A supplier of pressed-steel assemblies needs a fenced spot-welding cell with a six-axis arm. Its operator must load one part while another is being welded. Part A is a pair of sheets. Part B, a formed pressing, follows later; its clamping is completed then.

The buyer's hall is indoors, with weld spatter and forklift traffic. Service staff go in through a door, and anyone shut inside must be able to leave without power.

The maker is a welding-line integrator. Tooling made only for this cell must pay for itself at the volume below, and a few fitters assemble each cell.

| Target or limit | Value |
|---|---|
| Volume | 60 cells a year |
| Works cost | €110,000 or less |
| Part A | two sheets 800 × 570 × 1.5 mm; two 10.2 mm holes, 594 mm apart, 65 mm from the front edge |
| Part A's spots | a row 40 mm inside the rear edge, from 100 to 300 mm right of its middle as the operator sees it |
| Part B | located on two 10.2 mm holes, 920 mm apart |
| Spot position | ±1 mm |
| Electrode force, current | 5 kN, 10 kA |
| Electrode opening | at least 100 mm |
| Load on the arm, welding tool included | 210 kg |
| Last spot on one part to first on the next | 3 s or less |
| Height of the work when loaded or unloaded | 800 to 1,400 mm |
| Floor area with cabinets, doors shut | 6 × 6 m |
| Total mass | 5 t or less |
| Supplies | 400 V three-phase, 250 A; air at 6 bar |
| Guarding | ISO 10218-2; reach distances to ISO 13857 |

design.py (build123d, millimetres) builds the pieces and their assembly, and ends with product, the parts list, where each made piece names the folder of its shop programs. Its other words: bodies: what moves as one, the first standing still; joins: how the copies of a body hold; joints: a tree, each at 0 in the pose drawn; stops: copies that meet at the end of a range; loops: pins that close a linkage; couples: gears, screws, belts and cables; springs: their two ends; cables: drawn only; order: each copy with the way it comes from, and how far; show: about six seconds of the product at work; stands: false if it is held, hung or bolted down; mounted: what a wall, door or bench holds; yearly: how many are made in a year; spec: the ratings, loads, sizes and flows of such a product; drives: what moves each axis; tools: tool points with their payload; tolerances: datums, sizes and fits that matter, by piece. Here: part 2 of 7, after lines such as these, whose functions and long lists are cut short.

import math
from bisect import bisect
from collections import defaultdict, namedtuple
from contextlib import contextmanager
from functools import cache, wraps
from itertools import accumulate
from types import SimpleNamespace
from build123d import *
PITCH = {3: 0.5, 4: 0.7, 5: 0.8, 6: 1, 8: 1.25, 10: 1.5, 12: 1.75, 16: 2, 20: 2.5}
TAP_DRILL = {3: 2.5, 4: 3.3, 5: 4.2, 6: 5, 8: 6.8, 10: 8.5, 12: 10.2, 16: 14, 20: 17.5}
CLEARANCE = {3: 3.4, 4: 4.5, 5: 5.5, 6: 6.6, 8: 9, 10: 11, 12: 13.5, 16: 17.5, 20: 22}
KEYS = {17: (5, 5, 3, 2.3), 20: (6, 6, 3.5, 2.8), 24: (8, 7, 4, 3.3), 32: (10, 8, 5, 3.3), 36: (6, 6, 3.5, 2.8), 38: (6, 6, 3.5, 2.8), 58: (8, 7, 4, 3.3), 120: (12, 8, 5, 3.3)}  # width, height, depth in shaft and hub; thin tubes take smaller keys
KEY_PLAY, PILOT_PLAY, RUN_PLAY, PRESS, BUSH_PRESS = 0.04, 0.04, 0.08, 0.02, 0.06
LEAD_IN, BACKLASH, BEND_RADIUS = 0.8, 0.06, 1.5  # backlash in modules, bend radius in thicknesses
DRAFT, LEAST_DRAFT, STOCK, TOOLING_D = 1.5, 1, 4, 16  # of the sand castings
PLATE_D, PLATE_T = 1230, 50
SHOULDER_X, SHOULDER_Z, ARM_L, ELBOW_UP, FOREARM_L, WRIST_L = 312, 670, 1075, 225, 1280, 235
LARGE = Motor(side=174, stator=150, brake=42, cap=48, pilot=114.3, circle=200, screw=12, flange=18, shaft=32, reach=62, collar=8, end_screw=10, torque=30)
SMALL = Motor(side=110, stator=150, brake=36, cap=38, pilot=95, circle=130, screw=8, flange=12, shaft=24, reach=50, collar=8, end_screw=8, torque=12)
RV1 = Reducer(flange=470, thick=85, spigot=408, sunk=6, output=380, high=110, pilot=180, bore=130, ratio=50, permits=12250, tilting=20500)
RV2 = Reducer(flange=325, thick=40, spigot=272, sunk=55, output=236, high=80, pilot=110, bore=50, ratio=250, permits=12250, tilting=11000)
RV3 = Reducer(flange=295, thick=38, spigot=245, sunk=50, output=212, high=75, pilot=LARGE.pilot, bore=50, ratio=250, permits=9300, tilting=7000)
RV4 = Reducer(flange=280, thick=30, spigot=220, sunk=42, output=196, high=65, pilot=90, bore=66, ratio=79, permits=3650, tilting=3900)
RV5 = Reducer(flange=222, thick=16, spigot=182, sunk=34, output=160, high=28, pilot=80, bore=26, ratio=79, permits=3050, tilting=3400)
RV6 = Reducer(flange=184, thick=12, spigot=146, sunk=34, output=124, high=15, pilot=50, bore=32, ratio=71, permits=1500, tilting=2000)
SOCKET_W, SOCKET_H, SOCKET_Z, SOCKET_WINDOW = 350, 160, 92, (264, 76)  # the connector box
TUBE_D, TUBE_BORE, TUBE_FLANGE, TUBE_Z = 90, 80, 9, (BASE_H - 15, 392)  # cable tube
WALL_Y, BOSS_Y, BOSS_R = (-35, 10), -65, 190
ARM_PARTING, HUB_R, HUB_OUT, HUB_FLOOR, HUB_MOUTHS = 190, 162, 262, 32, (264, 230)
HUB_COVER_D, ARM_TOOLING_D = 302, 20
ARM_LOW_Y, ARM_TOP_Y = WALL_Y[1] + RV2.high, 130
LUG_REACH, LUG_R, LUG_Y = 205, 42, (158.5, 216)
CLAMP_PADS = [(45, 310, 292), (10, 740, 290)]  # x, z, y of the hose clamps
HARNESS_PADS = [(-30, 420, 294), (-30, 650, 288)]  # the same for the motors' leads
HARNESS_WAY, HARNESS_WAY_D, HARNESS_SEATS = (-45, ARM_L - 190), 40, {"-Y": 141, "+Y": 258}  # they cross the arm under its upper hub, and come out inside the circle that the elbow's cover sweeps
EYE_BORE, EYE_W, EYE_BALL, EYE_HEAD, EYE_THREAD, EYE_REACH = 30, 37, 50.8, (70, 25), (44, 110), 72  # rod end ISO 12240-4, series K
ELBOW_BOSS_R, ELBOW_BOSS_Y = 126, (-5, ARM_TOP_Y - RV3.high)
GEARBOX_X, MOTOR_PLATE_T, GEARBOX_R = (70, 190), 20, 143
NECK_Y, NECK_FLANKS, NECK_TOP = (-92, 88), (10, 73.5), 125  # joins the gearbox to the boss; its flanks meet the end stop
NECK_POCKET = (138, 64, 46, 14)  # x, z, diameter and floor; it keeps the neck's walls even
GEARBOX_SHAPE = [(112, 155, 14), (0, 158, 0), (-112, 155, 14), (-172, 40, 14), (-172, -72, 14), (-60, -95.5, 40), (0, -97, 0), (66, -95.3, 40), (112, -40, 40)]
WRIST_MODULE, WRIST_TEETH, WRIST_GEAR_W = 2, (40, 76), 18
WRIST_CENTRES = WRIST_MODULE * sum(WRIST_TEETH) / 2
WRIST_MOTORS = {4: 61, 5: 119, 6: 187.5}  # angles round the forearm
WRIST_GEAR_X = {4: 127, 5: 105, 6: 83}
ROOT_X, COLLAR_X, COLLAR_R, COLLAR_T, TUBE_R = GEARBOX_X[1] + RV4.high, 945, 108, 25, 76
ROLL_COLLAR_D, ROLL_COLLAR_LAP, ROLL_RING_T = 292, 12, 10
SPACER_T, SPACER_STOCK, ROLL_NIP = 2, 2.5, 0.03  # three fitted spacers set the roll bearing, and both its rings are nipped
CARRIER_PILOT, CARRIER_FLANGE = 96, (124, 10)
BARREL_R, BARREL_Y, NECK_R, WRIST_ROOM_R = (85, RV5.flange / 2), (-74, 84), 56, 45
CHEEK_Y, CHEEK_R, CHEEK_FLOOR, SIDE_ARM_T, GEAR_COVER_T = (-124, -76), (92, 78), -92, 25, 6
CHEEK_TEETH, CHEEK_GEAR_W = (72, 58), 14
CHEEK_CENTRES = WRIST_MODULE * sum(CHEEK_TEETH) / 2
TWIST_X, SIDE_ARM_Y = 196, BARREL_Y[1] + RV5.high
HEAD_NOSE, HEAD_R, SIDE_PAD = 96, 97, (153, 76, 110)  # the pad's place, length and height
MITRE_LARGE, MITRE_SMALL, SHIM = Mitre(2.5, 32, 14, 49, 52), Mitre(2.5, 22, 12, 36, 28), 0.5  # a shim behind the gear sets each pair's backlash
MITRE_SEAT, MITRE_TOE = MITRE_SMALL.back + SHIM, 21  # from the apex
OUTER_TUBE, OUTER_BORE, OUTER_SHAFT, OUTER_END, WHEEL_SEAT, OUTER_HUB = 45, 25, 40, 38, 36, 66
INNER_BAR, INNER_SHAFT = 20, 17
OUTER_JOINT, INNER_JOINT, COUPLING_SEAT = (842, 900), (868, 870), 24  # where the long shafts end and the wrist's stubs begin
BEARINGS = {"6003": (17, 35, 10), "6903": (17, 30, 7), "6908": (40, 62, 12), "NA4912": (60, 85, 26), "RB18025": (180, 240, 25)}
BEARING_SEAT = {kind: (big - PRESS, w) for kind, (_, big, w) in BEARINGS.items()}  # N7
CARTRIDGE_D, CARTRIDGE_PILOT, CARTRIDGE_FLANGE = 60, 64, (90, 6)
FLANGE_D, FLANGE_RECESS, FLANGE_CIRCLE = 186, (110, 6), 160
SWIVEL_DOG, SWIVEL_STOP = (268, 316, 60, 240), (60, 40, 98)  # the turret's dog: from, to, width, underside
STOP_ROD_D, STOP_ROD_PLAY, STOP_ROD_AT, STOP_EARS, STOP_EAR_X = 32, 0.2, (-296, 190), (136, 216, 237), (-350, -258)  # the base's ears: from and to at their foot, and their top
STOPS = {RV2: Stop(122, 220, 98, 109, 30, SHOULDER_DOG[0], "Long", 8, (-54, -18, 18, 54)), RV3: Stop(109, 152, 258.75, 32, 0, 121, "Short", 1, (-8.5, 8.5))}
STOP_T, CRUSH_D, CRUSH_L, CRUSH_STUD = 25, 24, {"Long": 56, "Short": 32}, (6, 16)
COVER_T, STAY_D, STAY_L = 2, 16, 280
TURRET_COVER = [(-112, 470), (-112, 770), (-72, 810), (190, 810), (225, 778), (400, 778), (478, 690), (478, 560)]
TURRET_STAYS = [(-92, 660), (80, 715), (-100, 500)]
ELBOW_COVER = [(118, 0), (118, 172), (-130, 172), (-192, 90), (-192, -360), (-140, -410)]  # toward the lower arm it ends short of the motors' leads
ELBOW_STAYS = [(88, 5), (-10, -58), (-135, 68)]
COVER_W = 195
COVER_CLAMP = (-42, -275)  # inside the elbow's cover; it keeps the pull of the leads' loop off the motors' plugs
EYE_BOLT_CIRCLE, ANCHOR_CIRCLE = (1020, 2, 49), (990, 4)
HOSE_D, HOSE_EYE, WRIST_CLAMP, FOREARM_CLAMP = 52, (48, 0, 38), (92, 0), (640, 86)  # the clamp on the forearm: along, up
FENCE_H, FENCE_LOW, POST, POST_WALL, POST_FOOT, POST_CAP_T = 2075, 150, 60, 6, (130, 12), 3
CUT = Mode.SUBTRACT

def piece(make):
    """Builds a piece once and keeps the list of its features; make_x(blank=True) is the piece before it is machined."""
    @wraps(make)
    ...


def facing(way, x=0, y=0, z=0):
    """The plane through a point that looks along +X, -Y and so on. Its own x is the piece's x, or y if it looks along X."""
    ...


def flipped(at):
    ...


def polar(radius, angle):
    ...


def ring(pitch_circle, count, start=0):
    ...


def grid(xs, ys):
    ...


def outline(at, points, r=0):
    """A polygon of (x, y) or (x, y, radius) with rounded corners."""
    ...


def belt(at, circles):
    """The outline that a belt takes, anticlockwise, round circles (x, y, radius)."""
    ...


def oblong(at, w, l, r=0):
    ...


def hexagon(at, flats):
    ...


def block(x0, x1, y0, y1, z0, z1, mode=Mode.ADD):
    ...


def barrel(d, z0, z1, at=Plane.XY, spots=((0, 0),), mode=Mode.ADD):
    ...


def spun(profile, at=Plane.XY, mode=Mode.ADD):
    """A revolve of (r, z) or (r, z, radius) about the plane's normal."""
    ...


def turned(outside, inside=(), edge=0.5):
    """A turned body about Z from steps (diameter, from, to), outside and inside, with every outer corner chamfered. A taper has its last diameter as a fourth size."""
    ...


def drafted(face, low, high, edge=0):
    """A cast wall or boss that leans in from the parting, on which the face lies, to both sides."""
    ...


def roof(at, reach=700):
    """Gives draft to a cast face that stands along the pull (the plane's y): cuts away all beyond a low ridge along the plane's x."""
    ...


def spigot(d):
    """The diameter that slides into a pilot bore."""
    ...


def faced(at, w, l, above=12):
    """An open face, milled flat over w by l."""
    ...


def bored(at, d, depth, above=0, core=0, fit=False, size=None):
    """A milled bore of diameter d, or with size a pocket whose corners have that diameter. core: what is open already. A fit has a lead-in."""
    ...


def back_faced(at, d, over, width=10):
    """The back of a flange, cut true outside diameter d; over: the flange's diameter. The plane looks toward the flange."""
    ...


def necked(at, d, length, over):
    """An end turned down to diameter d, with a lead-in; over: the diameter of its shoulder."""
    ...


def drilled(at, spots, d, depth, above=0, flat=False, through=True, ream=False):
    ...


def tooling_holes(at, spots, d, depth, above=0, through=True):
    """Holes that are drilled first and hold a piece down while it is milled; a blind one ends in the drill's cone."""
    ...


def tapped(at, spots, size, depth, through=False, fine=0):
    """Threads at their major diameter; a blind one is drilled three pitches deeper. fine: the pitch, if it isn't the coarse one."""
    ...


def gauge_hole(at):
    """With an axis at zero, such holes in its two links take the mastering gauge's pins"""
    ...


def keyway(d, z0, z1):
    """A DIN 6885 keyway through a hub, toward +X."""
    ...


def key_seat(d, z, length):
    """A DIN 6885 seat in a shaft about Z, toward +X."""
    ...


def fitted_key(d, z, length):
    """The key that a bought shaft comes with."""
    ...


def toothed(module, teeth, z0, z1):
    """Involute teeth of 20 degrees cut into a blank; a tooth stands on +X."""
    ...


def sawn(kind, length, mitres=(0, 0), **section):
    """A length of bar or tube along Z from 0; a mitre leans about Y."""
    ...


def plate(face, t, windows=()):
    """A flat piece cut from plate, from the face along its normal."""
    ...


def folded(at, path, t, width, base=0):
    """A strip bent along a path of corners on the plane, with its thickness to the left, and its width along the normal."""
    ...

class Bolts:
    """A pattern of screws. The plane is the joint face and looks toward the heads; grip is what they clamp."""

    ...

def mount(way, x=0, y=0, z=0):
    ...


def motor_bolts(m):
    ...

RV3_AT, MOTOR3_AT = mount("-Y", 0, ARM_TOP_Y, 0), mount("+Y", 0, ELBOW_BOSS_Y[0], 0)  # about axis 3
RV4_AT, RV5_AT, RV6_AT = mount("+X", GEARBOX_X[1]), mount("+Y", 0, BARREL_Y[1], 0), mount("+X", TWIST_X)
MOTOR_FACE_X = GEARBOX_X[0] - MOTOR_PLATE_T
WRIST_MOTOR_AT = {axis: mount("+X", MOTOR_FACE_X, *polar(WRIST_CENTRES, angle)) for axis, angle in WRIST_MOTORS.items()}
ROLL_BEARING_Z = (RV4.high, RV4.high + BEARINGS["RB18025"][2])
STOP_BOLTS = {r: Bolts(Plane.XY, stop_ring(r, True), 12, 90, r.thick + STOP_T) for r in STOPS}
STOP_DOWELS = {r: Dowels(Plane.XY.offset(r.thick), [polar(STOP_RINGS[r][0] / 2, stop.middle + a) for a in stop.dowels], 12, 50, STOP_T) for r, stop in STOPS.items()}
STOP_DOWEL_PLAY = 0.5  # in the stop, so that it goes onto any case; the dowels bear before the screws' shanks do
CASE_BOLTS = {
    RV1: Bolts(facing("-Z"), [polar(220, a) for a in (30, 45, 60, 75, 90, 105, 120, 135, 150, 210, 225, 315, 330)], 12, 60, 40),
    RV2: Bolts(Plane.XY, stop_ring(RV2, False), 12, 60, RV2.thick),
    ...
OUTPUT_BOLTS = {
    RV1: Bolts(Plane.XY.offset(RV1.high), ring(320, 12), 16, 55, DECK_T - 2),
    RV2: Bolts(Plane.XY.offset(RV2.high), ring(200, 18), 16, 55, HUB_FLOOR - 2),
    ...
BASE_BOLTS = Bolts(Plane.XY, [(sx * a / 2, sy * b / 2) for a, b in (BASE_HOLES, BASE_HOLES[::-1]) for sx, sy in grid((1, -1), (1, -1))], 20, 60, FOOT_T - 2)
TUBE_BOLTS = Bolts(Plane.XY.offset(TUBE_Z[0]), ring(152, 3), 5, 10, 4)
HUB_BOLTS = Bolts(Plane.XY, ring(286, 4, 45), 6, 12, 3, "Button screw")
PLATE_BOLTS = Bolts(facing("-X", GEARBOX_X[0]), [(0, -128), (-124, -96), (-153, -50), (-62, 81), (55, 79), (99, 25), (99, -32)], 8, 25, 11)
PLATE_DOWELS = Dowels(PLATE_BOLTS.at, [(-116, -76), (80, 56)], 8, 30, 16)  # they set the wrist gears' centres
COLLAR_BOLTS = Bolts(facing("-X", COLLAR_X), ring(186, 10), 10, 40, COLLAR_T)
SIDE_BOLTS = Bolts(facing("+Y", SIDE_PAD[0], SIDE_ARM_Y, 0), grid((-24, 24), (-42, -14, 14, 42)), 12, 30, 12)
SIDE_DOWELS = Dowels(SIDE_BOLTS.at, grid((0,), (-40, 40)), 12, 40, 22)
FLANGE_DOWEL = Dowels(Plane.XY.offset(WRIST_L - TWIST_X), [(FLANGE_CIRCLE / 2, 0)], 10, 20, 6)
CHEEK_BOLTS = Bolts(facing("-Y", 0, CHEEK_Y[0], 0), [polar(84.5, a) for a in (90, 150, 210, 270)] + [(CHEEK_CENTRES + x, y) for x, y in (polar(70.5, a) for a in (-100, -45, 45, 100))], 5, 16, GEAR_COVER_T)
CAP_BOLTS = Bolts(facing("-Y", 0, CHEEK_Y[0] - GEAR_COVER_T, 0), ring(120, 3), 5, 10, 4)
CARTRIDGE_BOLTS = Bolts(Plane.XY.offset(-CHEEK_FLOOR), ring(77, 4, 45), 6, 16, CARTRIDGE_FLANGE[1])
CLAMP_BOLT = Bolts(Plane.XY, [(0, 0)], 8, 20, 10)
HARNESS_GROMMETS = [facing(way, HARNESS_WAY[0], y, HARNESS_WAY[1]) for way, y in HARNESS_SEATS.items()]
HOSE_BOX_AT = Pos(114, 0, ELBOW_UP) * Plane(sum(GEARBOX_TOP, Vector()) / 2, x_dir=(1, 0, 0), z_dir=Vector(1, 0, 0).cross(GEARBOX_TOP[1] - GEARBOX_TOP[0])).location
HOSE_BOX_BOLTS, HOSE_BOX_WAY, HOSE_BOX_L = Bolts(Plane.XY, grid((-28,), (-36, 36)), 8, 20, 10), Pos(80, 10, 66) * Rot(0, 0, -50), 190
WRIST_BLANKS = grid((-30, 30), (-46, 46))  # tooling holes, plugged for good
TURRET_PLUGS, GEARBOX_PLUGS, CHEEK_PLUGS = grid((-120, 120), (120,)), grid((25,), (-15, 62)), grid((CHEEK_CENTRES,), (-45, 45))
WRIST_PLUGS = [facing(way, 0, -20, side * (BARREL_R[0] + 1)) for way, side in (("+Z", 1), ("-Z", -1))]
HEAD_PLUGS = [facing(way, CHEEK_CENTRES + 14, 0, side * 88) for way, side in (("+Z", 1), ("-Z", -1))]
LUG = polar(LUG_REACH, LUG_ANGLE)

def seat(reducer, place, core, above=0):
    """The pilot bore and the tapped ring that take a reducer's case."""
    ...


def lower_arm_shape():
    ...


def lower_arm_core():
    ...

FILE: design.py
@piece
def make_lower_arm():
    with BuildPart() as part:
        add(lower_arm_shape())
        add(lower_arm_core(), mode=CUT)
        shoulder, elbow = facing("-Y", 0, ARM_LOW_Y, 0), Pos(0, 0, ARM_L) * RV3_AT
        bored(shoulder, 2 * HUB_R + 4, 0, above=STOCK + 1, core=RV2.pilot - 2 * STOCK)
        bored(shoulder, RV2.pilot, HUB_FLOOR + 1, core=RV2.pilot - 2 * STOCK, fit=True)
        OUTPUT_BOLTS[RV2].moved(mount("+Y", 0, WALL_Y[1], 0)).clear(sunk=3)
        bored(Plane(elbow), 2 * HUB_R + 4, 0, above=STOCK + 1, core=RV3.spigot - 2 * STOCK)
        seat(RV3, elbow, core=RV3.spigot - 2 * STOCK)
        drilled(Plane(elbow), [polar(136, a) for a in (0, 90, 180)], ARM_TOOLING_D, HUB_OUT - ARM_TOP_Y)
        bored(facing("+Y", 0, HUB_OUT, -HUB_R - 14), 22, HUB_OUT - ARM_PARTING + 24, above=STOCK, size=(80, 32))  # the flat where the gate was
        for z, mouth in zip((0, ARM_L), HUB_MOUTHS):
            bored(facing("+Y", 0, HUB_OUT, z), 2 * HUB_R - 10, 0, above=STOCK + 1, core=mouth)
            HUB_BOLTS.moved(mount("+Y", 0, HUB_OUT, z)).tap()
        for way, y in zip(("-Y", "+Y"), LUG_Y):
            bored(facing(way, LUG[0], y, LUG[1]), 2 * LUG_R - 4, 0, above=STOCK + 1)
        bored(facing("+Y", LUG[0], LUG_Y[1], LUG[1]), EYE_BORE, LUG_Y[1] - LUG_Y[0] + 0.5, fit=True)
        for x, z, y in CLAMP_PADS + HARNESS_PADS:
            bored(facing("+Y", x, y, z), 60, 0, above=4)
            tapped(facing("+Y", x, y, z), [(0, 0)], 8, 12)
        for at in HARNESS_GROMMETS:
            bored(at, HARNESS_WAY_D + 14, 0, above=8)
            bored(at, HARNESS_WAY_D, 34, fit=True)
        for z in (0, ARM_L):
            gauge_hole(facing("+X", HUB_R, ARM_PARTING - 30, z))
    return part.part


def elbow_neck():
    """As wide as the gearbox's floor, with room for the reducer's output on one side and for the motor on the other."""
    rear, front = GEARBOX_X[0] - 4, GEARBOX_X[1] - 6
    low, high = (math.tan(math.radians(a)) for a in NECK_FLANKS)
    body = [polar(90, NECK_FLANKS[0]), (front, front * low, 12), (front, NECK_TOP + 45), (rear, NECK_TOP + 45)]
    with BuildPart(mode=Mode.PRIVATE) as part:
        drafted(outline(facing("-Y"), body + [(rear, NECK_TOP), (NECK_TOP / high, NECK_TOP), polar(90, NECK_FLANKS[1])]), -NECK_Y[1], 0)
        drafted(outline(facing("-Y"), body + [(rear, 60)]), 0, -NECK_Y[0])
        for way, y, r in (("+Y", ELBOW_BOSS_Y[1], RV3.output / 2 + 6), ("-Y", ELBOW_BOSS_Y[0], ELBOW_BOSS_R + 4)):
            spun([(0, 0), (r, 0), (r + 3, 100), (0, 100)], facing(way, 0, y, 0), CUT)
    return part.part


def elbow_housing_shape():
    rise = 175 * math.tan(math.radians(LEAST_DRAFT))
    axis = facing("+X", 0, 0, ELBOW_UP)
    with BuildPart() as part:
        extrude(outline(axis.offset(GEARBOX_X[0] - 20), GEARBOX_SHAPE), 114)
        roof(Plane((GEARBOX_X[0] + 90, 0, 0), x_dir=(0, 0, 1), z_dir=(1, 0, 0)))
        spun([(0, GEARBOX_X[0] + 36), (GEARBOX_R - 30, GEARBOX_X[0] + 36), (GEARBOX_R, GEARBOX_X[0] + 54, 8), (GEARBOX_R, GEARBOX_X[1] + 20), (0, GEARBOX_X[1] + 20)], axis)
        roof(Plane((GEARBOX_X[1] + 2.5 + rise, 0, 0), x_dir=(0, 0, 1), z_dir=(1, 0, 0)))
        roof(Plane((GEARBOX_X[0] - 2 - rise, 0, 0), x_dir=(0, 0, 1), z_dir=(-1, 0, 0)))
        drafted(oblong(facing("-Y"), 2 * ELBOW_BOSS_R, 2 * ELBOW_BOSS_R, ELBOW_BOSS_R).face(), -ELBOW_BOSS_Y[1] - STOCK, -ELBOW_BOSS_Y[0] + STOCK, 4)
        drafted(outline(facing("-Y"), [(92, -80), (GEARBOX_X[1] - 8, 36), (120, 110), (60, NECK_TOP - 1), (0, NECK_TOP - 1), (0, 0)], 6), -ELBOW_BOSS_Y[1] + 2, -ELBOW_BOSS_Y[0] - 1)
        add(elbow_neck())
        x, z, d, floor = NECK_POCKET
        spun([(0, floor), (d / 2 - 2.5, floor, 10), (d / 2, NECK_Y[1] + 2), (0, NECK_Y[1] + 2)], facing("+Y", x, 0, z), CUT)
    return part.part


def elbow_housing_core():
    axis = facing("+X", 0, 0, ELBOW_UP)
    wheel, pinion = (WRIST_MODULE * (z / 2 + 1) + 4 for z in WRIST_TEETH[::-1])
    with BuildPart() as core:
        barrel(2 * pinion, GEARBOX_X[0] - 70, WRIST_GEAR_X[4] + WRIST_GEAR_W + 3, axis, [polar(WRIST_CENTRES, a) for a in WRIST_MOTORS.values()])
        barrel(RV4.spigot - 2 * STOCK, GEARBOX_X[1] - RV4.sunk + 3, GEARBOX_X[1] + 70, axis)
        barrel(2 * wheel, GEARBOX_X[0] - 70, GEARBOX_X[1], axis)
    return core.part


@piece
def make_elbow_housing():
    up = Pos(0, 0, ELBOW_UP)
    with BuildPart() as part:
        add(elbow_housing_shape())
        add(elbow_housing_core(), mode=CUT)
        inner = facing("+Y", 0, ELBOW_BOSS_Y[1], 0)
        bored(inner, RV3.output + 6, 0, above=STOCK + 1)
        bored(inner, LARGE.pilot, ELBOW_BOSS_Y[1] - ELBOW_BOSS_Y[0] + STOCK + 1, fit=True)
        bored(flipped(Plane(MOTOR3_AT)), 2 * ELBOW_BOSS_R + 2, 0, above=STOCK + 1, core=LARGE.pilot)
        OUTPUT_BOLTS[RV3].moved(RV3_AT).clear(sunk=ELBOW_BOSS_Y[1] - ELBOW_BOSS_Y[0] - OUTPUT_BOLTS[RV3].grip)
        motor_bolts(LARGE).moved(MOTOR3_AT).tap()
        faced(Plane(up * RV4_AT), 2 * GEARBOX_R + 10, 2 * GEARBOX_R + 10, 6)
        seat(RV4, up * RV4_AT, core=150)
        drilled(Plane(up * RV4_AT), [polar(128, a) for a in (0, 150, 210, 330)], TOOLING_D, GEARBOX_X[1] - GEARBOX_X[0])
        faced(facing("-X", GEARBOX_X[0], -30, ELBOW_UP + 32), 304, 260, 8)
        PLATE_BOLTS.moved(up).tap()
        PLATE_DOWELS.moved(up).seat()
        gauge_hole(facing("-Z", 0, 25, -ELBOW_BOSS_R))
        gauge_hole(facing("+Y", GEARBOX_X[0] + 82, GEARBOX_R - 4, ELBOW_UP + 33))
        HOSE_BOX_BOLTS.moved(HOSE_BOX_AT).tap()
    return part.part


def forearm_shape():
    seat_r, seat_x = BEARINGS["RB18025"][0] / 2 + STOCK, ROOT_X + BEARINGS["RB18025"][2] + SPACER_T - STOCK
    with BuildPart() as part:
        spun([(0, ROOT_X - 10), (seat_r, ROOT_X - 10), (seat_r, seat_x, 3), (108, seat_x + 1, 3), (108, ROOT_X + 56, 6), (92, ROOT_X + 68, 10), (TUBE_R + 3, 520, 300), (TUBE_R, 720, 6), (TUBE_R + 10, 730, 4), (TUBE_R + 10, 756, 4), (TUBE_R + 2, 764, 6), (TUBE_R + 3, COLLAR_X - COLLAR_T - 6, 4),
              (COLLAR_R, COLLAR_X - COLLAR_T - 2, 4), (COLLAR_R, COLLAR_X + 10), (0, COLLAR_X + 10)], facing("+X"))
        spun([(0, 60), (20, 60), (17, FOREARM_CLAMP[1], 2), (0, FOREARM_CLAMP[1])], facing("+Z", FOREARM_CLAMP[0]))
        roof(facing("-X", ROOT_X - 5))
        roof(facing("+X", COLLAR_X + 5))
    return part.part


def forearm_core():
    neck = BEARINGS["6908"][1] / 2 - STOCK - 1
    with BuildPart() as core:
        spun([(0, ROOT_X - 70), (neck, ROOT_X - 70), (neck, ROOT_X + 26), (56, ROOT_X + 30, 8), (79, ROOT_X + 64, 20), (TUBE_R - 7, 520, 300), (TUBE_R - 10, COLLAR_X - 50, 20), (CARRIER_FLANGE[0] / 2 - 12, COLLAR_X - 26), (CARRIER_FLANGE[0] / 2 - 12, COLLAR_X + 90), (0, COLLAR_X + 90)], facing("+X"))
    return core.part


@piece
def make_forearm():
    with BuildPart() as part:
        add(forearm_shape())
        add(forearm_core(), mode=CUT)
        root, collar = facing("-X", ROOT_X), facing("+X", COLLAR_X)
        faced(root, 226, 226, 6)
        necked(root, BEARINGS["RB18025"][0], BEARINGS["RB18025"][2] + SPACER_T, 216)
        bored(root, RV4.pilot, 6, core=50, fit=True)
        bored(root.offset(-6), *BEARING_SEAT["6908"], core=50, fit=True)
        OUTPUT_BOLTS[RV4].moved(RV4_AT).tap()
        faced(collar, 2 * COLLAR_R + 10, 2 * COLLAR_R + 10, 6)
        bored(collar, CARRIER_FLANGE[0], CARRIER_FLANGE[1], core=98, fit=True)
        back_faced(collar.offset(-COLLAR_T), 2 * TUBE_R + 12, 2 * COLLAR_R)
        drilled(collar, COLLAR_BOLTS.spots, CLEARANCE[COLLAR_BOLTS.size], COLLAR_T)
        CLAMP_BOLT.moved(Pos(FOREARM_CLAMP[0], 0, FOREARM_CLAMP[1])).tap()
        gauge_hole(facing("+Y", ROOT_X + 44, 108, 0))
    return part.part


def wrist_housing_shape():
    joint = COLLAR_X - FOREARM_L
    with BuildPart() as part:
        spun([(0, joint - 10), (COLLAR_R, joint - 10), (COLLAR_R, joint + 34, 6), (92, joint + 38, 4), (92, joint + 72, 6), (74, joint + 78, 10), (68, -200, 200), (NECK_R + 1, -110, 200), (NECK_R, -20), (0, -20)], facing("+X"))
        roof(facing("-X", joint - 5))
        with BuildPart(mode=Mode.PRIVATE) as head:
            spun([(0, BARREL_Y[0] - 10), (BARREL_R[0] - 2, BARREL_Y[0] - 10), (BARREL_R[0], 16, 30), (BARREL_R[1], 52, 14), (BARREL_R[1], BARREL_Y[1] + 10), (0, BARREL_Y[1] + 10)], facing("+Y"))
            roof(facing("-Y", 0, BARREL_Y[0], 0))
            roof(facing("+Y", 0, BARREL_Y[1] + 5, 0))
        add(head.part)
    return part.part


def wrist_housing_core():
    joint, shoulder = COLLAR_X - FOREARM_L, BARREL_Y[1] - RV5.sunk + 2
    with BuildPart() as core:
        spun([(0, joint - 70), (WRIST_ROOM_R, joint - 70), (WRIST_ROOM_R, joint + 26, 4), (74, joint + 34, 8), (74, joint + 58, 10), (60, joint + 76, 20), (56, -200, 100), (WRIST_ROOM_R + 1, -110, 100), (WRIST_ROOM_R, 0), (0, 0)], facing("+X"))
        spun([(0, BARREL_Y[0] - 50), (37, BARREL_Y[0] - 50), (37, BARREL_Y[0] + 29), (66, BARREL_Y[0] + 29, 4), (66, 24, 20), (78, shoulder), (RV5.spigot / 2 - STOCK, shoulder), (RV5.spigot / 2 - STOCK, BARREL_Y[1] + 70), (0, BARREL_Y[1] + 70)], facing("+Y"))
    return core.part


@piece
def make_wrist_housing():
    with BuildPart() as part:
        add(wrist_housing_shape())
        add(wrist_housing_core(), mode=CUT)
        joint, near = facing("-X", COLLAR_X - FOREARM_L), facing("-Y", 0, BARREL_Y[0], 0)
        tooling_holes(near, WRIST_BLANKS, 6.6, 30)
        tapped(near, WRIST_BLANKS, 10, 29, through=True)
        faced(joint, 2 * COLLAR_R + 14, 2 * COLLAR_R + 14, 6)
        bored(joint, CARRIER_PILOT, 24, core=2 * WRIST_ROOM_R, fit=True)
        tapped(joint, COLLAR_BOLTS.spots, COLLAR_BOLTS.size, 18)
        bored(Plane(RV5_AT), 2 * BARREL_R[1] + 6, 0, above=6, core=RV5.spigot - 2 * STOCK)
        seat(RV5, RV5_AT, core=146)
        bored(near.offset(-1), BEARING_SEAT["NA4912"][0], BEARING_SEAT["NA4912"][1] - 1, above=1.5, core=72, fit=True)
        for at in WRIST_PLUGS:
            tapped(at, [(0, 0)], 10, 21, through=True)
        gauge_hole(facing("+Z", 0, BARREL_Y[1] - 14, BARREL_R[1]))
    return part.part


def bend_body_shape():
    with BuildPart() as part:
        extrude(belt(facing("-Y", 0, CHEEK_Y[1] + 5, 0), [(0, 0, CHEEK_R[0]), (CHEEK_CENTRES, 0, CHEEK_R[1])]), CHEEK_Y[1] - CHEEK_Y[0] + 15)
        roof(facing("+Y", 0, CHEEK_Y[1], 0))
        roof(facing("-Y", 0, CHEEK_Y[0] - 5, 0))
        with BuildPart(mode=Mode.PRIVATE) as head:
            spun([(0, HEAD_NOSE), (28, HEAD_NOSE + 1.5, 8), (HEAD_R - 5, 150, 40), (HEAD_R, TWIST_X + 10), (0, TWIST_X + 10)], facing("+X"))
            roof(facing("+X", TWIST_X + 5))
            barrel(CARTRIDGE_PILOT + 18, 0, -CHEEK_Y[1] + 8, facing("-Y", CHEEK_CENTRES))
            drafted(outline(Plane.XY, grid((SIDE_PAD[0] - SIDE_PAD[1] / 2,), (SIDE_ARM_Y + STOCK, 30)) + grid((SIDE_PAD[0] + SIDE_PAD[1] / 2,), (30, SIDE_ARM_Y + STOCK)), 8), -SIDE_PAD[2] / 2, SIDE_PAD[2] / 2, 4)
        add(head.part)
    return part.part


def bend_body_core():
    with BuildPart() as core:
        spun([(0, TWIST_X - RV6.sunk + 3), (RV6.spigot / 2 - STOCK, TWIST_X - RV6.sunk + 3, 4), (RV6.spigot / 2 - STOCK, TWIST_X + 70), (0, TWIST_X + 70)], facing("+X"))
    return core.part


@piece
def make_bend_body():
    with BuildPart() as part:
        add(bend_body_shape())
        add(bend_body_core(), mode=CUT)
        faced(facing("-Y", CHEEK_CENTRES / 2, CHEEK_Y[0], 0), CHEEK_CENTRES + 2 * CHEEK_R[0] + 10, 2 * CHEEK_R[0] + 10, 6)
        for x, teeth, depth in zip((0, CHEEK_CENTRES), CHEEK_TEETH, (CHEEK_Y[1] + 1 - CHEEK_FLOOR, -CHEEK_FLOOR - 8)):
            bored(facing("-Y", x, CHEEK_Y[0], 0), WRIST_MODULE * (teeth + 5), CHEEK_FLOOR - CHEEK_Y[0])
            bored(facing("-Y", x, CHEEK_FLOOR, 0), CARTRIDGE_PILOT, depth, fit=True)
            CARTRIDGE_BOLTS.moved(mount("-Y", x)).tap(through=0 if x else CHEEK_Y[1] - CHEEK_FLOOR)
        CHEEK_BOLTS.tap()
        bored(Plane(RV6_AT), 2 * HEAD_R + 2, 0, above=14, core=RV6.spigot - 2 * STOCK)
        seat(RV6, RV6_AT, core=0)
        bored(Plane(RV6_AT).offset(-RV6.sunk - 1), CARTRIDGE_PILOT + 4, TWIST_X - RV6.sunk - CHEEK_CENTRES)
        faced(SIDE_BOLTS.at, SIDE_PAD[1] + 10, SIDE_PAD[2] + 10, 6)
        SIDE_BOLTS.tap()
        SIDE_DOWELS.seat()
        for at in HEAD_PLUGS:
            drilled(at, [(0, 0)], TAP_DRILL[10], 58)
            tapped(at, [(0, 0)], 10, 26)
        gauge_hole(facing("+Z", 168, 0, HEAD_R - 4))
    return part.part


# ---------------------------------------------------------------- arm: bought drives

def motor_body(m, z):
    corner = m.side / 2 - (m.side - (m.circle / 2 - 0.75 * m.screw - 2) * math.sqrt(2))
    return outline(facing("-Z", z=z), [(x * m.side / 2, y * corner)[::order] for x, y, order in ((1, -1, 1), (1, 1, 1), (1, 1, -1), (1, -1, -1), (-1, 1, 1), (-1, -1, 1), (-1, -1, -1), (-1, 1, -1))], 4)


def motor_stator(m):
    with BuildPart() as part:
        extrude(oblong(facing("-Z"), m.side, m.side, 8), m.flange)
        extrude(motor_body(m, 0), m.stator)
        barrel(spigot(m.pilot), 0, 4)
        barrel(0.56 * m.side, -m.stator, -m.flange, mode=CUT)
        barrel(m.shaft + 6 + RUN_PLAY, -m.flange, 4, mode=CUT)
        spun([(m.pilot / 2 + 2.1, 0), (m.pilot / 2 + 2.1, -1.6), (m.pilot / 2 + 4.9, -1.6), (m.pilot / 2 + 4.9, 0)], mode=CUT)
        motor_bolts(m).cut()
    return part.part


def motor_rotor(m):
    with BuildPart() as part:
        turned([(20, -m.stator - m.brake - 14, -m.stator + 0.1), (0.54 * m.side, -m.stator + 0.1, -m.flange - 0.1), (m.shaft + 6, -m.flange - 0.1, m.collar), (m.shaft, m.collar, m.reach)])
        fitted_key(m.shaft, m.reach - 22, 34)
        tapped(Plane.XY.offset(m.reach), [(0, 0)], m.end_screw, 24)
    return part.part


def motor_brake(m):
    with BuildPart() as part:
        extrude(motor_body(m, -m.stator), m.brake)
        barrel(20 + RUN_PLAY, -m.stator - m.brake, -m.stator, mode=CUT)
    return part.part


def motor_encoder(m):
    """The encoder under its cap, with the sockets for power and signals."""
    top = -m.stator - m.brake
    with BuildPart() as part:
        spun([(0, top - m.cap), (0.36 * m.side, top - m.cap, 8), (0.38 * m.side, top), (11, top), (11, top - 16), (0, top - 16)])
        if m is LARGE:
            barrel(24, 50, 80, facing("+X", z=top - m.cap / 2), [(-17, 0), (17, 0)])
        else:
            barrel(20, 30, 58, facing("-Y", z=top - m.cap / 2), [(-13, 0), (13, 0)])
    return part.part


def o_ring(m):
    with BuildPart() as part:
        Torus(m.pilot / 2 + 3.5, 1)
    return part.part


def pin_ring(r):
    """Where the case's ring of pins and its main bearings reach into the output."""
    return -r.sunk + 0.25 * (r.sunk + r.thick), -r.sunk + 0.7 * (r.sunk + r.thick)


def reducer_case(r):
    low, high = pin_ring(r)
    with BuildPart() as part:
        turned([(spigot(r.spigot), -r.sunk, 0), (spigot(r.flange), 0, r.thick)], [(r.output + RUN_PLAY, -r.sunk, low), (r.output - 12, low, high), (r.output + RUN_PLAY, high, r.thick)], 0.8)
        bolts = CASE_BOLTS[r]
        grip = min(bolts.grip, r.thick)
        bolts.tap() if r is RV1 else Bolts(bolts.at, bolts.spots, bolts.size, bolts.length, grip).clear(sunk=r.thick - grip)
        if r in STOPS:
            drilled(STOP_DOWELS[r].at, STOP_BOLTS[r].spots, CLEARANCE[STOP_BOLTS[r].size], r.thick)
            STOP_DOWELS[r].seat()
    return part.part


def reducer_output(r):
    low, high = pin_ring(r)
    with BuildPart() as part:
        turned([(r.output, -r.sunk, low - 0.05), (r.output - 12 - RUN_PLAY, low - 0.05, high + 0.05), (r.output, high + 0.05, r.high), (spigot(r.pilot), r.high, r.high + 5)],
               [(r.bore, -r.sunk, low), (r.bore + 10, low, high), *([(r.bore, high, r.high + 5)] if r in (RV1, RV3, RV4) else [(0, high, r.high + 5)])], 0.8)
        OUTPUT_BOLTS[r].clear(sunk=r.high + r.sunk - OUTPUT_BOLTS[r].grip) if r is RV4 else OUTPUT_BOLTS[r].tap()
    return part.part

def reducer_input(r, stub=None, hollow=0, socket=None, loose_key=0):
    """The input shaft with its eccentric. stub: diameter, from and to of a keyed seat; socket: from and to of a keyed bore for a motor; loose_key: the length of a key that goes in after a shim."""
    low, high = pin_ring(r)
    journal = r.bore - RUN_PLAY
    steps = [(journal, stub[2] if stub else -r.sunk, low + 0.05), (r.bore + 9, low + 0.05, high - 0.05)]
    steps = [stub] * bool(stub) + steps + [(journal, high - 0.05, socket[1] if r is RV3 else r.high)] * (r in (RV1, RV3, RV4))
    with BuildPart() as part:
        turned(steps, [(hollow, steps[0][1], steps[-1][2])])
        if loose_key:
            key_seat(stub[0], (stub[1] + stub[2]) / 2, loose_key)
        elif stub:
            fitted_key(stub[0], (stub[1] + stub[2]) / 2, stub[2] - stub[1] - 3)
        if socket:
            barrel(LARGE.shaft + PILOT_PLAY, *socket, mode=CUT)
            keyway(LARGE.shaft, *socket)
    return part.part


def mitre_gear(m, bore, back=None):
    """Apex at the origin, back toward +Z, a tooth and the keyway toward +X."""
    cone, back, slant = m.module * m.teeth / math.sqrt(2), back or m.back, math.sqrt(0.5)
    at = lambda along, up: (along * slant * (1 + up / cone), along * slant * (1 - up / cone))
    toe, tip, root = cone - m.face, m.module, -1.25 * m.module
    rim = at(cone, root - 1)
    half = lambda up: math.pi * m.module / 4 + 0.08 * m.module + up * math.tan(math.radians(20 + 7 * up / m.module))
    flank = [(half(up), up) for up in (root, -0.5 * m.module, 0, 0.5 * m.module, 1.15 * tip)]
    gap = [Vector((cone + up) * slant, side, (cone - up) * slant) for side, up in flank + [(-side, up) for side, up in flank[::-1]]]
    cutter = Solid.make_loft([Wire.make_polygon([p * size for p in gap]) for size in (0.55, 1.1)], ruled=True)
    tight = (bore - PRESS) / 2
    with BuildPart() as part:
        spun([(tight, at(toe, root - 0.6)[1]), at(toe, root - 0.6), at(toe, tip), at(cone, tip), rim, (m.hub / 2, rim[1]), (m.hub / 2, back - 2), (bore / 2 + 3.4, back - 2), (bore / 2 + 3.4, back), (tight, back)])
        add([Rot(0, 0, (k + 0.5) * 360 / m.teeth) * cutter for k in range(m.teeth)], mode=CUT)
        keyway(bore, 0, back)
    return part.part


def bearing_ring(kind, outer):
    """The outer ring with its balls or rollers, cage and seals, or the inner ring with its groove and its bore at the tight end of its class."""
    d, big, w = BEARINGS[kind]
    land, lip, race = d + 0.3 * (big - d), d + 0.7 * (big - d), d + 0.2 * (big - d)
    with BuildPart() as part:
        if outer:
            turned([(big, 0, w)], [(lip, 0, 0.3 * w), (race + 0.02, 0.3 * w, 0.7 * w), (lip, 0.7 * w, w)], 0.3)
        else:
            turned([(land, 0, 0.3 * w - 0.02), (race, 0.3 * w - 0.02, 0.7 * w + 0.02), (land, 0.7 * w + 0.02, w)], [(d - 0.01, 0, w)], 0.3)
    return part.part


def ball_ring(bore, ball, w, at=Plane.XY):
    """The inner ring of a spherical plain bearing, about its middle."""
    with BuildPart() as part:
        with Locations(at):
            Sphere(ball / 2)
        barrel(ball + 2, -w / 2, w / 2, at, mode=Mode.INTERSECT)
        barrel(bore, -w, w, at, mode=CUT)
    return part.part


def parallel_key(d, length):
    with BuildPart() as part:
        extrude(oblong(Plane.XY, KEYS[d][0], length, KEYS[d][0] / 2), KEYS[d][1])
    return part.part


@cache
def make_screw(size, length, head="Screw"):
    """ISO 4762, or with a button head ISO 7380, or without a head ISO 4026."""
    top = {"Screw": size, "Button screw": 0.55 * size, "Set screw": 0}[head]
    crown = {"Screw": [({3: 5.5, 4: 7, 5: 8.5, 6: 10, 8: 13, 10: 16}.get(size, 1.5 * size) / 2, z, r) for z, r in ((0, 0), (size, size / 10))],
             "Button screw": [(0.875 * size, 0), (0.875 * size, 0.42 * size, 0.3 * size), (0.42 * size, top)], "Set screw": []}[head]
    with BuildPart() as part:
        spun([(0, -length), (size / 2 - 0.4, -length), (size / 2, 0.4 - length), (size / 2, 0), *crown, (0, top)])
        with BuildSketch(Plane.XY.offset(top)):
            RegularPolygon((0.42 if head == "Screw" else 0.28) * size, 6, major_radius=False)
        extrude(amount=-0.45 * size, mode=CUT)
    return part.part


def nut(size, flats, high):
    with BuildPart() as part:
        extrude(hexagon(Plane.XY, flats), high)
        barrel(size, 0, high, mode=CUT)
    return part.part


def washer(bore, d, t):
    with BuildPart() as part:
        turned([(d, 0, t)], [(bore, 0, t)], 0)
    return part.part


@cache
def make_dowel(d, length):
    """ISO 8735, m6: a puller's thread in the outer end draws it from a blind hole."""
    thread, deep = {8: (5, 8), 10: (6, 10), 12: (6, 12), 16: (8, 16)}[d]
    with BuildPart() as part:
        spun([(0, 0), (0.45 * d, 0), (d / 2 + 0.005, 0.2 * d), (d / 2 + 0.005, length, 0.08 * d), (0, length)])
        barrel(thread, length - deep, length, mode=CUT)
    return part.part


# ---------------------------------------------------------------- arm: gears and shafts

def gear_d(module, teeth):
    return module * (teeth + 2)


def spur(module, teeth, bore, z0, z1, before=(), recess=()):
    """A keyed spur gear with teeth from z0 to z1, a hub (diameter, from, to) before them, and a recess for an end washer. One that is pressed on has two threads for a puller."""
    outside, pressed = [*before, (gear_d(module, teeth), z0, z1)], bore not in (SMALL.shaft, LARGE.shaft)
    end = recess[1] if recess else outside[-1][2]
    with BuildPart() as part:
        turned(outside, [(bore - PRESS * pressed, outside[0][1], end), *[recess] * bool(recess)])
        toothed(module, teeth, z0, z1)
        keyway(bore, outside[0][1], end)
        if pressed:
            tapped(Plane.XY.offset(z1), ring(bore + 50, 2, 90), 8, z1 - z0, through=True)
    return part.part


def wrist_pinion(axis):
    """On the motor's own z."""
    z0, end = WRIST_GEAR_X[axis] - MOTOR_FACE_X, SMALL.reach + 1
    return spur(WRIST_MODULE, WRIST_TEETH[0], SMALL.shaft, z0, z0 + WRIST_GEAR_W, [(44, SMALL.collar, z0)], recess=(34, end, z0 + WRIST_GEAR_W) if z0 + WRIST_GEAR_W > end else ())


def end_washer(m):
    with BuildPart() as part:
        turned([(m.shaft + 8, 0, 5)], [(CLEARANCE[m.end_screw], 0, 5)])
    return part.part


SHAFT_KEY, TUBE_KEY, SLIDING_KEY = 12, 14, 22  # lengths
CARTRIDGE_Z = (MITRE_SEAT, -CHEEK_FLOOR + CARTRIDGE_FLANGE[1])
CHEEK_GEAR_Z = CARTRIDGE_Z[1] + 7
BEND_STUB = (20, -RV5.sunk - 17, MITRE_LARGE.back + SHIM - BARREL_Y[1])  # the mitre gears' seats on the reducers
TWIST_STUB = (INNER_SHAFT, CHEEK_CENTRES + MITRE_TOE - TWIST_X, CHEEK_CENTRES + MITRE_SEAT - TWIST_X)
CROSS_KEYS = (MITRE_SMALL.back - 7.5, CHEEK_GEAR_Z + 5)

# The shafts of axes 5 and 6 are drawn along the forearm, from axis 3. Their long halves stay in the forearm; their stubs come away with the wrist, out of keyed couplings
CARRIER_X, OUTER_STUB_END, INNER_STUB_END = (COLLAR_X - CARRIER_FLANGE[1], FOREARM_L - OUTER_HUB), FOREARM_L - MITRE_SEAT, FOREARM_L - MITRE_TOE
ROOT_BEARING_X, PLATE_BEARING_X = ROOT_X + 6, GEARBOX_X[0] - BEARINGS["6003"][2]
SHAFT_KEYS = {  # name of each key, its seat's diameter and its middle
    "Outer shaft": [("Tube key", WHEEL_SEAT, WRIST_GEAR_X[5] + WRIST_GEAR_W / 2), ("Tube key", OUTER_END, OUTER_JOINT[0] - COUPLING_SEAT / 2)],
    "Inner shaft": [("Shaft key", INNER_SHAFT, WRIST_GEAR_X[6] + WRIST_GEAR_W / 2), ("Shaft key", INNER_SHAFT, INNER_JOINT[0] - COUPLING_SEAT / 2)],
    "Outer stub": [("Sliding tube key", OUTER_END, OUTER_JOINT[1] + 21), ("Tube key", OUTER_END, CARRIER_X[1] + 11)],
    "Inner stub": [("Sliding shaft key", INNER_SHAFT, INNER_JOINT[1] + 15), ("Shaft key", INNER_SHAFT, FOREARM_L - CROSS_KEYS[0])]}
KEY_LENGTHS = {"Shaft key": SHAFT_KEY, "Tube key": TUBE_KEY, "Sliding shaft key": SLIDING_KEY, "Sliding tube key": SLIDING_KEY}


def wrist_shaft(name, start, steps, bores):
    """steps and bores: (diameter, to). The largest diameter and the smallest bore are those of the drawn bar or tube."""
    run = lambda rows: [(d, z0, z1) for (d, z1), z0 in zip(rows, [start] + [z for _, z in rows])]
    with BuildPart() as part:
        turned(run(steps), run(bores), 1 if bores else LEAD_IN)
        for key_name, d, z in SHAFT_KEYS[name]:
            key_seat(d, z, KEY_LENGTHS[key_name])
    return part.part


@piece
def make_outer_shaft():
    end = OUTER_JOINT[0]
    return wrist_shaft("Outer shaft", WRIST_GEAR_X[5], [(WHEEL_SEAT, WRIST_GEAR_X[5] + WRIST_GEAR_W), (OUTER_SHAFT - 1.5, ROOT_BEARING_X), (OUTER_SHAFT, ROOT_BEARING_X + BEARINGS["6908"][2]),
                                                        (OUTER_TUBE, end - COUPLING_SEAT), (OUTER_END, end)], [(OUTER_BORE, end)])


@piece
def make_inner_shaft():
    end = INNER_JOINT[0]
    return wrist_shaft("Inner shaft", PLATE_BEARING_X, [(INNER_SHAFT, WRIST_GEAR_X[6] + WRIST_GEAR_W), (INNER_BAR, end - COUPLING_SEAT), (INNER_SHAFT, end)], [])


@piece
def make_outer_stub():
    (rear, front), w, (seat_d, seat_w) = CARRIER_X, BEARINGS["6908"][2], BEARING_SEAT["6903"]
    return wrist_shaft("Outer stub", OUTER_JOINT[1], [(spigot(OUTER_END), rear), (OUTER_SHAFT, rear + w), (OUTER_TUBE, front - w), (OUTER_SHAFT, front), (OUTER_END, OUTER_STUB_END)],
                       [(seat_d, OUTER_JOINT[1] + seat_w), (OUTER_BORE, OUTER_STUB_END - seat_w), (seat_d, OUTER_STUB_END)])


@piece
def make_inner_stub():
    w = BEARINGS["6903"][2]
    return wrist_shaft("Inner stub", INNER_JOINT[1], [(spigot(INNER_SHAFT), OUTER_JOINT[1]), (INNER_SHAFT, OUTER_JOINT[1] + w), (INNER_BAR, OUTER_STUB_END - w), (INNER_SHAFT, INNER_STUB_END)], [])


def coupling(d, bore, start, end):
    with BuildPart() as part:
        turned([(d, start, end)], [(bore - PRESS, start, end)], 1.5)
        keyway(bore, start, end)
    return part.part


@piece
def make_outer_coupling():
    return coupling(50, OUTER_END, OUTER_JOINT[0] - COUPLING_SEAT, CARRIER_X[0] - 2)


@piece
def make_inner_coupling():
    return coupling(30, INNER_SHAFT, INNER_JOINT[0] - COUPLING_SEAT, OUTER_JOINT[1] - 2)


@piece
def make_cross_shaft():
    w = BEARINGS["6003"][2]
    with BuildPart() as part:
        turned([(INNER_SHAFT, MITRE_TOE, CARTRIDGE_Z[0] + w), (21, CARTRIDGE_Z[0] + w, CARTRIDGE_Z[1] - w), (INNER_SHAFT, CARTRIDGE_Z[1] - w, CHEEK_GEAR_Z + CHEEK_GEAR_W)])
        for z in CROSS_KEYS:
            key_seat(INNER_SHAFT, z, SHAFT_KEY)
    return part.part


@piece
def make_cartridge():
    (low, high), (seat_d, w) = CARTRIDGE_Z, BEARING_SEAT["6003"]
    with BuildPart() as part:
        turned([(CARTRIDGE_D, low, -BARREL_Y[0]), (spigot(CARTRIDGE_PILOT), -BARREL_Y[0], -CHEEK_FLOOR), (CARTRIDGE_FLANGE[0], -CHEEK_FLOOR, high)], [(seat_d, low, low + w), (31, low + w, high - w), (seat_d, high - w, high)])
        CARTRIDGE_BOLTS.clear()
    return part.part


@piece
def make_shaft_carrier():
    """Centres the wrist on the forearm, and carries the outer stub's two bearings; z = 0 on the collar."""
    (seat_d, w), (rear, front) = BEARING_SEAT["6908"], [x - COLLAR_X for x in CARRIER_X]
    with BuildPart() as part:
        turned([(spigot(CARRIER_FLANGE[0]), rear, 0), (spigot(CARRIER_PILOT), 0, 22), (74, 22, front)], [(seat_d, rear, rear + w), (50, rear + w, front - w), (seat_d, front - w, front)], 0.8)
    return part.part


@piece
def make_roll_collar():
    """On the roll reducer's own z. It is centred on that case, and its crossed roller bearing takes the forearm's tilting moment."""
    end, foot, low, high = RV4.thick - ROLL_COLLAR_LAP, RV4.thick + SPACER_T, ROLL_BEARING_Z[0], ROLL_BEARING_Z[1] - SPACER_T
    with BuildPart() as part:
        turned([(ROLL_COLLAR_D, end, high)], [(RV4.flange, end, foot), (226, foot, low), (BEARING_SEAT["RB18025"][0], low, high)], 1)
        drilled(Plane.XY.offset(high), CASE_BOLTS[RV4].spots, CLEARANCE[10], high - foot)
    return part.part


def fitted_spacer(bore, d, t, holes=()):
    """Cut from thicker sheet, and ground on both faces to the thickness that is measured at assembly."""
    at = Plane.XY.offset((SPACER_T - SPACER_STOCK) / 2)
    with BuildPart() as part:
        plate(oblong(at, d, d, d / 2), SPACER_STOCK, [oblong(at, bore, bore, bore / 2)])
        if holes:
            Bolts(at, holes, 10, 0, SPACER_STOCK).cut()
        for face in (facing("-Z"), Plane.XY.offset(t)):
            faced(face, d + 2, d + 2, 1)
    return part.part


@piece
def make_collar_spacer():
    """Brings the bearing's seat level with the reducer's output, so that neither bearing loads the other."""
    return fitted_spacer(228, RV4.flange - 1, SPACER_T, CASE_BOLTS[RV4].spots)


@piece
def make_ring_spacer():
    """Thinner by the nip than the outer ring stands proud of the collar."""
    return fitted_spacer(BEARINGS["RB18025"][1] + 1, ROLL_COLLAR_D, SPACER_T - ROLL_NIP, CASE_BOLTS[RV4].spots)


@piece
def make_neck_spacer():
    """Nips the inner ring between the forearm's shoulder and the reducer's output."""
    return fitted_spacer(BEARINGS["RB18025"][0] + 0.5, RV4.output, SPACER_T + ROLL_NIP)


@piece
def make_roll_ring():
    """Presses the two halves of that bearing's outer ring together."""
    at = Plane.XY.offset(ROLL_BEARING_Z[1])
    with BuildPart() as part:
        plate(oblong(at, ROLL_COLLAR_D, ROLL_COLLAR_D, ROLL_COLLAR_D / 2), ROLL_RING_T, [oblong(at, 226, 226, 113)])
        Bolts(at, CASE_BOLTS[RV4].spots, 10, 0, ROLL_RING_T).cut()
    return part.part


def stop_ends(r):
    """Where the crush blocks stand on an end stop, square to the dog's flanks."""
    stop = STOPS[r]
    return [Rot(0, 0, stop.middle + side * stop.meets) * mount(way, stop.reach, -side * (stop.dog + CRUSH_L[stop.block]), r.thick + STOP_T / 2) for way, side in (("+Y", 1), ("-Y", -1))]


def stud_hole(at):
    tapped(at, [(0, 0)], CRUSH_STUD[0], CRUSH_STUD[1] / 2 + 1.5)


def end_stop(r):
    """A sector about the reducer's axis."""
    stop = STOPS[r]
    apex = Vector(polar((stop.dog + CRUSH_L[stop.block]) / math.sin(math.radians(stop.meets)), stop.middle))
    with BuildSketch(Plane.XY.offset(r.thick)) as sector:
        Circle(stop.outer)
        Circle(stop.inner, mode=CUT)
        Polygon(apex, *[apex + polar(2 * stop.outer, stop.middle + share * stop.meets) for share in (-1, -0.5, 0.5, 1)], align=None, mode=Mode.INTERSECT)
        fillet(sector.vertices(), 1.5)
    with BuildPart() as part:
        plate(sector.sketch, STOP_T)
        drilled(Plane.XY.offset(r.thick + STOP_T), STOP_BOLTS[r].spots, CLEARANCE[STOP_BOLTS[r].size], STOP_T)
        drilled(Plane.XY.offset(r.thick + STOP_T), STOP_DOWELS[r].spots, STOP_DOWELS[r].d + STOP_DOWEL_PLAY, STOP_T)
        for at in stop_ends(r):
            stud_hole(Plane(at))
    return part.part


@piece
def make_shoulder_stop():
    return end_stop(RV2)


@piece
def make_elbow_stop():
    return end_stop(RV3)


SWIVEL_STOP_Z, SWIVEL_BLOCK_Z, STOP_ROD_L = SOCKET_H - STOCK + 2, STOP_EARS[2] - CRUSH_D / 2 - 1, 2 * STOP_EARS[1] - 10
SWIVEL_STOP_ENDS = [facing(way, 0, side * SWIVEL_STOP[1] / 2, SWIVEL_BLOCK_Z - SWIVEL_STOP_Z) for way, side in (("-Y", -1), ("+Y", 1))]


@piece
def make_swivel_stop():
    w, thick, high = SWIVEL_STOP
    with BuildPart() as part:
        sawn("rect", high, w=w, h=thick)
        drilled(facing("+Y", 0, thick / 2, STOP_ROD_AT[1] - SWIVEL_STOP_Z), [(0, 0)], STOP_ROD_D, thick)
        for at in SWIVEL_STOP_ENDS:
            stud_hole(at)
    return part.part


@piece
def make_stop_rod():
    with BuildPart() as part:
        sawn("round", STOP_ROD_L, d=STOP_ROD_D - STOP_ROD_PLAY)
    return part.part


def crush_block(size):
    with BuildPart() as part:
        sawn("round", CRUSH_L[size], d=CRUSH_D)
        stud_hole(facing("-Z"))
    return part.part


@piece
def make_long_crush_block():
    return crush_block("Long")


@piece
def make_short_crush_block():
    return crush_block("Short")


@piece
def make_cable_tube():
    with BuildPart() as part:
        sawn("tube", TUBE_Z[1] - TUBE_Z[0], d=TUBE_D, wall=(TUBE_D - TUBE_BORE) / 2)
    return part.part


@piece
def make_tube_flange():
    with BuildPart() as part:
        turned([(spigot(RV1.pilot), 0, TUBE_BOLTS.grip), (TUBE_D + 20, TUBE_BOLTS.grip, TUBE_FLANGE)], [(TUBE_D + 0.2, 0, TUBE_FLANGE)])
        TUBE_BOLTS.moved(Pos(0, 0, -TUBE_Z[0])).clear()
    return part.part


@piece
def make_tube_grommet():
    """Guards the harness against the tube's edge; z = 0 on that edge."""
    with BuildPart() as part:
        turned([(TUBE_D + 6, -8, 4)], [(TUBE_D - 2, -8, 0), (TUBE_BORE - 4, 0, 4)], 1)
    return part.part


@piece
def make_arm_grommet():
    return grommet(HARNESS_WAY_D, 14)


@piece
def make_swivel_seal():
    with BuildPart() as part:
        turned([(TUBE_D + 20.3, 0, 12)], [(TUBE_D + 12, 0, 9), (TUBE_D - 1, 9, 12)], 0.3)
    return part.part


# ---------------------------------------------------------------- arm: plates and covers

EARTH_BOLT, PLATE_EARTH = Bolts(Plane.XY, [(0, 0)], 6, 10, 1), Pos(-560, 190, PLATE_T) * Rot(0, 0, 180)  # on a bare spot


@piece
def make_earth_lug():
    with BuildPart() as part:
        extrude(belt(Plane.XY, [(0, 0, 6), (13, 0, 2.4)]), EARTH_BOLT.grip)
        barrel(5.6, 12.2, 26.5, facing("+X", z=2.8))
        barrel(6.4, 0, EARTH_BOLT.grip, mode=CUT)
    return part.part


@piece
def make_floor_plate():
    with BuildPart() as part:
        plate(oblong(Plane.XY, PLATE_D, PLATE_D, PLATE_D / 2), PLATE_T)
        BASE_BOLTS.moved(Pos(0, 0, PLATE_T)).tap()
        tapped(Plane.XY.offset(PLATE_T), ring(*EYE_BOLT_CIRCLE), 20, 34)
        drilled(Plane.XY.offset(PLATE_T), ring(*ANCHOR_CIRCLE), 22, PLATE_T)
        EARTH_BOLT.moved(PLATE_EARTH).tap()
    return part.part


def anchor(size, grip, washer_t, flats, high):
    """What stands above the floor: the stud, with its washer and nut. Its length in the concrete is left off"""
    with BuildPart() as part:
        turned([(size, 0, grip), (2 * size, grip, grip + washer_t), (size, grip + washer_t, grip + washer_t + high + 3 * PITCH[size])])
        extrude(hexagon(Plane.XY.offset(grip + washer_t), flats), high)
    return part.part


@piece
def make_plate_anchor():
    return anchor(20, PLATE_T, 3, 30, 18)


@piece
def make_portal_anchor():
    return anchor(12, POST_FOOT[1], 2.5, 18, 10.8)


@piece
def make_eye_bolt():
    with BuildPart() as part:
        turned([(20, -30, 0), (40, 0, 14)])
        with Locations((0, 0, 38)):
            Torus(28, 8, rotation=(90, 0, 0))
    return part.part


@piece
def make_motor_plate():
    rear = facing("-X", MOTOR_FACE_X)
    with BuildPart() as part:
        plate(outline(facing("+X", MOTOR_FACE_X), GEARBOX_SHAPE), MOTOR_PLATE_T)
        PLATE_BOLTS.clear(sunk=MOTOR_PLATE_T - PLATE_BOLTS.grip)
        for place in WRIST_MOTOR_AT.values():
            bored(flipped(Plane(place)), SMALL.pilot, MOTOR_PLATE_T + 0.5, fit=True)
            motor_bolts(SMALL).moved(place).tap(through=MOTOR_PLATE_T)  # sealed by their thread locker
        tapped(rear, [(y, -z) for y, z in ELBOW_STAYS], 8, 13)
        tapped(rear, GEARBOX_PLUGS, 10, MOTOR_PLATE_T, through=True)
        PLATE_DOWELS.through(MOTOR_PLATE_T)
        bored(facing("+X", GEARBOX_X[0]), *BEARING_SEAT["6003"], fit=True)
        bored(facing("+X", PLATE_BEARING_X), 28, 1.5, above=BEARINGS["6003"][2])
    return part.part


@piece
def make_side_arm():
    x, half, r = SIDE_PAD[0] + SIDE_PAD[1] / 2, SIDE_PAD[2] / 2, RV5.output / 2 + 8
    with BuildPart() as part:
        plate(belt(facing("+Y", 0, SIDE_ARM_Y, 0), [(0, 0, r), (x - 14, 14 - half, 14), (x - 14, half - 14, 14)]), SIDE_ARM_T)
        bored(facing("-Y", 0, SIDE_ARM_Y, 0), RV5.pilot, 6, fit=True)
        for bolts in (OUTPUT_BOLTS[RV5].moved(RV5_AT), SIDE_BOLTS):
            bolts.clear(sunk=SIDE_ARM_T - bolts.grip)
        SIDE_DOWELS.through(SIDE_ARM_T)
        tapped(facing("+Y", 0, SIDE_ARM_Y + SIDE_ARM_T, 0), [WRIST_CLAMP], 8, SIDE_ARM_T, through=True)
        gauge_hole(facing("+Z", 0, SIDE_ARM_Y + SIDE_ARM_T / 2, r))
    return part.part


@piece
def make_gear_cover():
    with BuildPart() as part:
        plate(belt(CHEEK_BOLTS.at, [(0, 0, CHEEK_R[0]), (CHEEK_CENTRES, 0, CHEEK_R[1])]), GEAR_COVER_T, [oblong(CHEEK_BOLTS.at, 90, 90, 45)])
        CHEEK_BOLTS.cut()
        CAP_BOLTS.tap(through=GEAR_COVER_T)
        tapped(CAP_BOLTS.at, CHEEK_PLUGS, 10, GEAR_COVER_T, through=True)
    return part.part


@piece
def make_wrist_cap():
    with BuildPart() as part:
        turned([(156, 0, 10)], edge=2.5)
        Bolts(Plane.XY, CAP_BOLTS.spots, CAP_BOLTS.size, CAP_BOLTS.length, CAP_BOLTS.grip).clear(sunk=10 - CAP_BOLTS.grip)
    return part.part


TOOL_FLANGE_T = WRIST_L - TWIST_X - RV6.high


@piece
def make_tool_flange():
    """On the twist reducer's own z: 186 h7, recess 110 H7, twelve M10 and a pin hole of 10 H7 on a circle of 160."""
    low, high = RV6.high, RV6.high + TOOL_FLANGE_T
    with BuildPart() as part:
        turned([(FLANGE_D, low, high)], [(RV6.pilot, low, high - FLANGE_RECESS[1]), (FLANGE_RECESS[0], high - FLANGE_RECESS[1], high)], 1)
        OUTPUT_BOLTS[RV6].clear(sunk=TOOL_FLANGE_T - FLANGE_RECESS[1] - OUTPUT_BOLTS[RV6].grip)
        tapped(Plane.XY.offset(high), ring(FLANGE_CIRCLE, 12, 15), 10, TOOL_FLANGE_T, through=True)
        FLANGE_DOWEL.seat()
        gauge_hole(facing("+Y", 0, FLANGE_D / 2, low + TOOL_FLANGE_T / 2))
    return part.part


@piece
def make_hub_cover():
    with BuildPart() as part:
        plate(oblong(Plane.XY, HUB_COVER_D, HUB_COVER_D, HUB_COVER_D / 2), HUB_BOLTS.grip)
        HUB_BOLTS.cut()
    return part.part


def cover_wall(at, path, closing, stays):
    with BuildPart() as part:
        plate(outline(at, [path[0], *[(*p, BEND_RADIUS * COVER_T) for p in path[1:-1]], path[-1], *closing]), COVER_T)
        barrel(CLEARANCE[8], 0, COVER_T, at, stays, CUT)
    return part.part


TURRET_COVER_AT, ELBOW_COVER_AT = facing("-Y", 0, WALL_Y[0] - STAY_L, 0), facing("+X", MOTOR_FACE_X - STAY_L - COVER_T)


@piece
def make_turret_cover():
    return cover_wall(TURRET_COVER_AT, TURRET_COVER, [(380, 470, 20)], TURRET_STAYS)


@piece
def make_turret_hood():
    with BuildPart() as part:
        folded(TURRET_COVER_AT.offset(COVER_T - COVER_W), TURRET_COVER, COVER_T, COVER_W, 2)
    return part.part


@piece
def make_elbow_cover():
    return cover_wall(ELBOW_COVER_AT, ELBOW_COVER[::-1], [(118, -200, 20), (-20, ELBOW_COVER[-1][1], 20)], [*ELBOW_STAYS, COVER_CLAMP])


@piece
def make_elbow_hood():
    notch = facing("-Y", -40, ELBOW_COVER[3][0], -ELBOW_UP)
    with BuildPart() as part:
        folded(ELBOW_COVER_AT, ELBOW_COVER[::-1], COVER_T, COVER_W, 1)
        extrude(oblong(notch, 2 * (LARGE.side / 2 + 8 - 40), LARGE.side + 24, 20), 10, both=True, mode=CUT)
    return part.part


@piece
def make_cover_stay():
    with BuildPart() as part:
        sawn("hex", STAY_L, af=STAY_D)
        for at in (facing("-Z"), Plane.XY.offset(STAY_L)):
            tapped(at, [(0, 0)], 8, 18)
    return part.part


@piece
def make_hose_clamp():
    """Its screw stands on the origin; the hose runs along Y."""
    with BuildPart() as part:
        block(-14, HOSE_EYE[0] + 18, -18, 18, 0, CLAMP_BOLT.grip)
        barrel(HOSE_D + 20, -18, 18, facing("+Y", *HOSE_EYE))
        barrel(HOSE_D + 4, -18, 18, facing("+Y", *HOSE_EYE), mode=CUT)
        CLAMP_BOLT.cut()
    return part.part


@piece
def make_hose_box():
    """The spring box that leads the dress hose over the elbow, and draws its slack back."""
    at = Plane(HOSE_BOX_WAY * mount("+X", -HOSE_BOX_L / 2))
    with BuildPart() as part:
        block(-40, 100, -45, 45, 0, HOSE_BOX_BOLTS.grip)
        extrude(oblong(at.shift_origin(at.origin - (0, 0, 5)), 110, 104, 30), HOSE_BOX_L)
        barrel(HOSE_D + 18, 0, HOSE_BOX_L, at, mode=CUT)
        HOSE_BOX_BOLTS.cut()
    return part.part


SOCKET_PITCH, SOCKET_LEVERS = 65, 57  # and the width of a size 10 B housing over its locking levers
SOCKET_XS, BOARD_X, BOARD, BOARD_HOLES, STANDOFF_L = [-112 + k * SOCKET_PITCH for k in range(3)], 98, (60, 56), grid((-25, 25), (-23, 23)), 8
SOCKET_SCREWS = Bolts(Plane.XY, grid((-16, 16), (-41.5, 41.5)), 4, 10, 5)  # of a size 10 B bulkhead housing
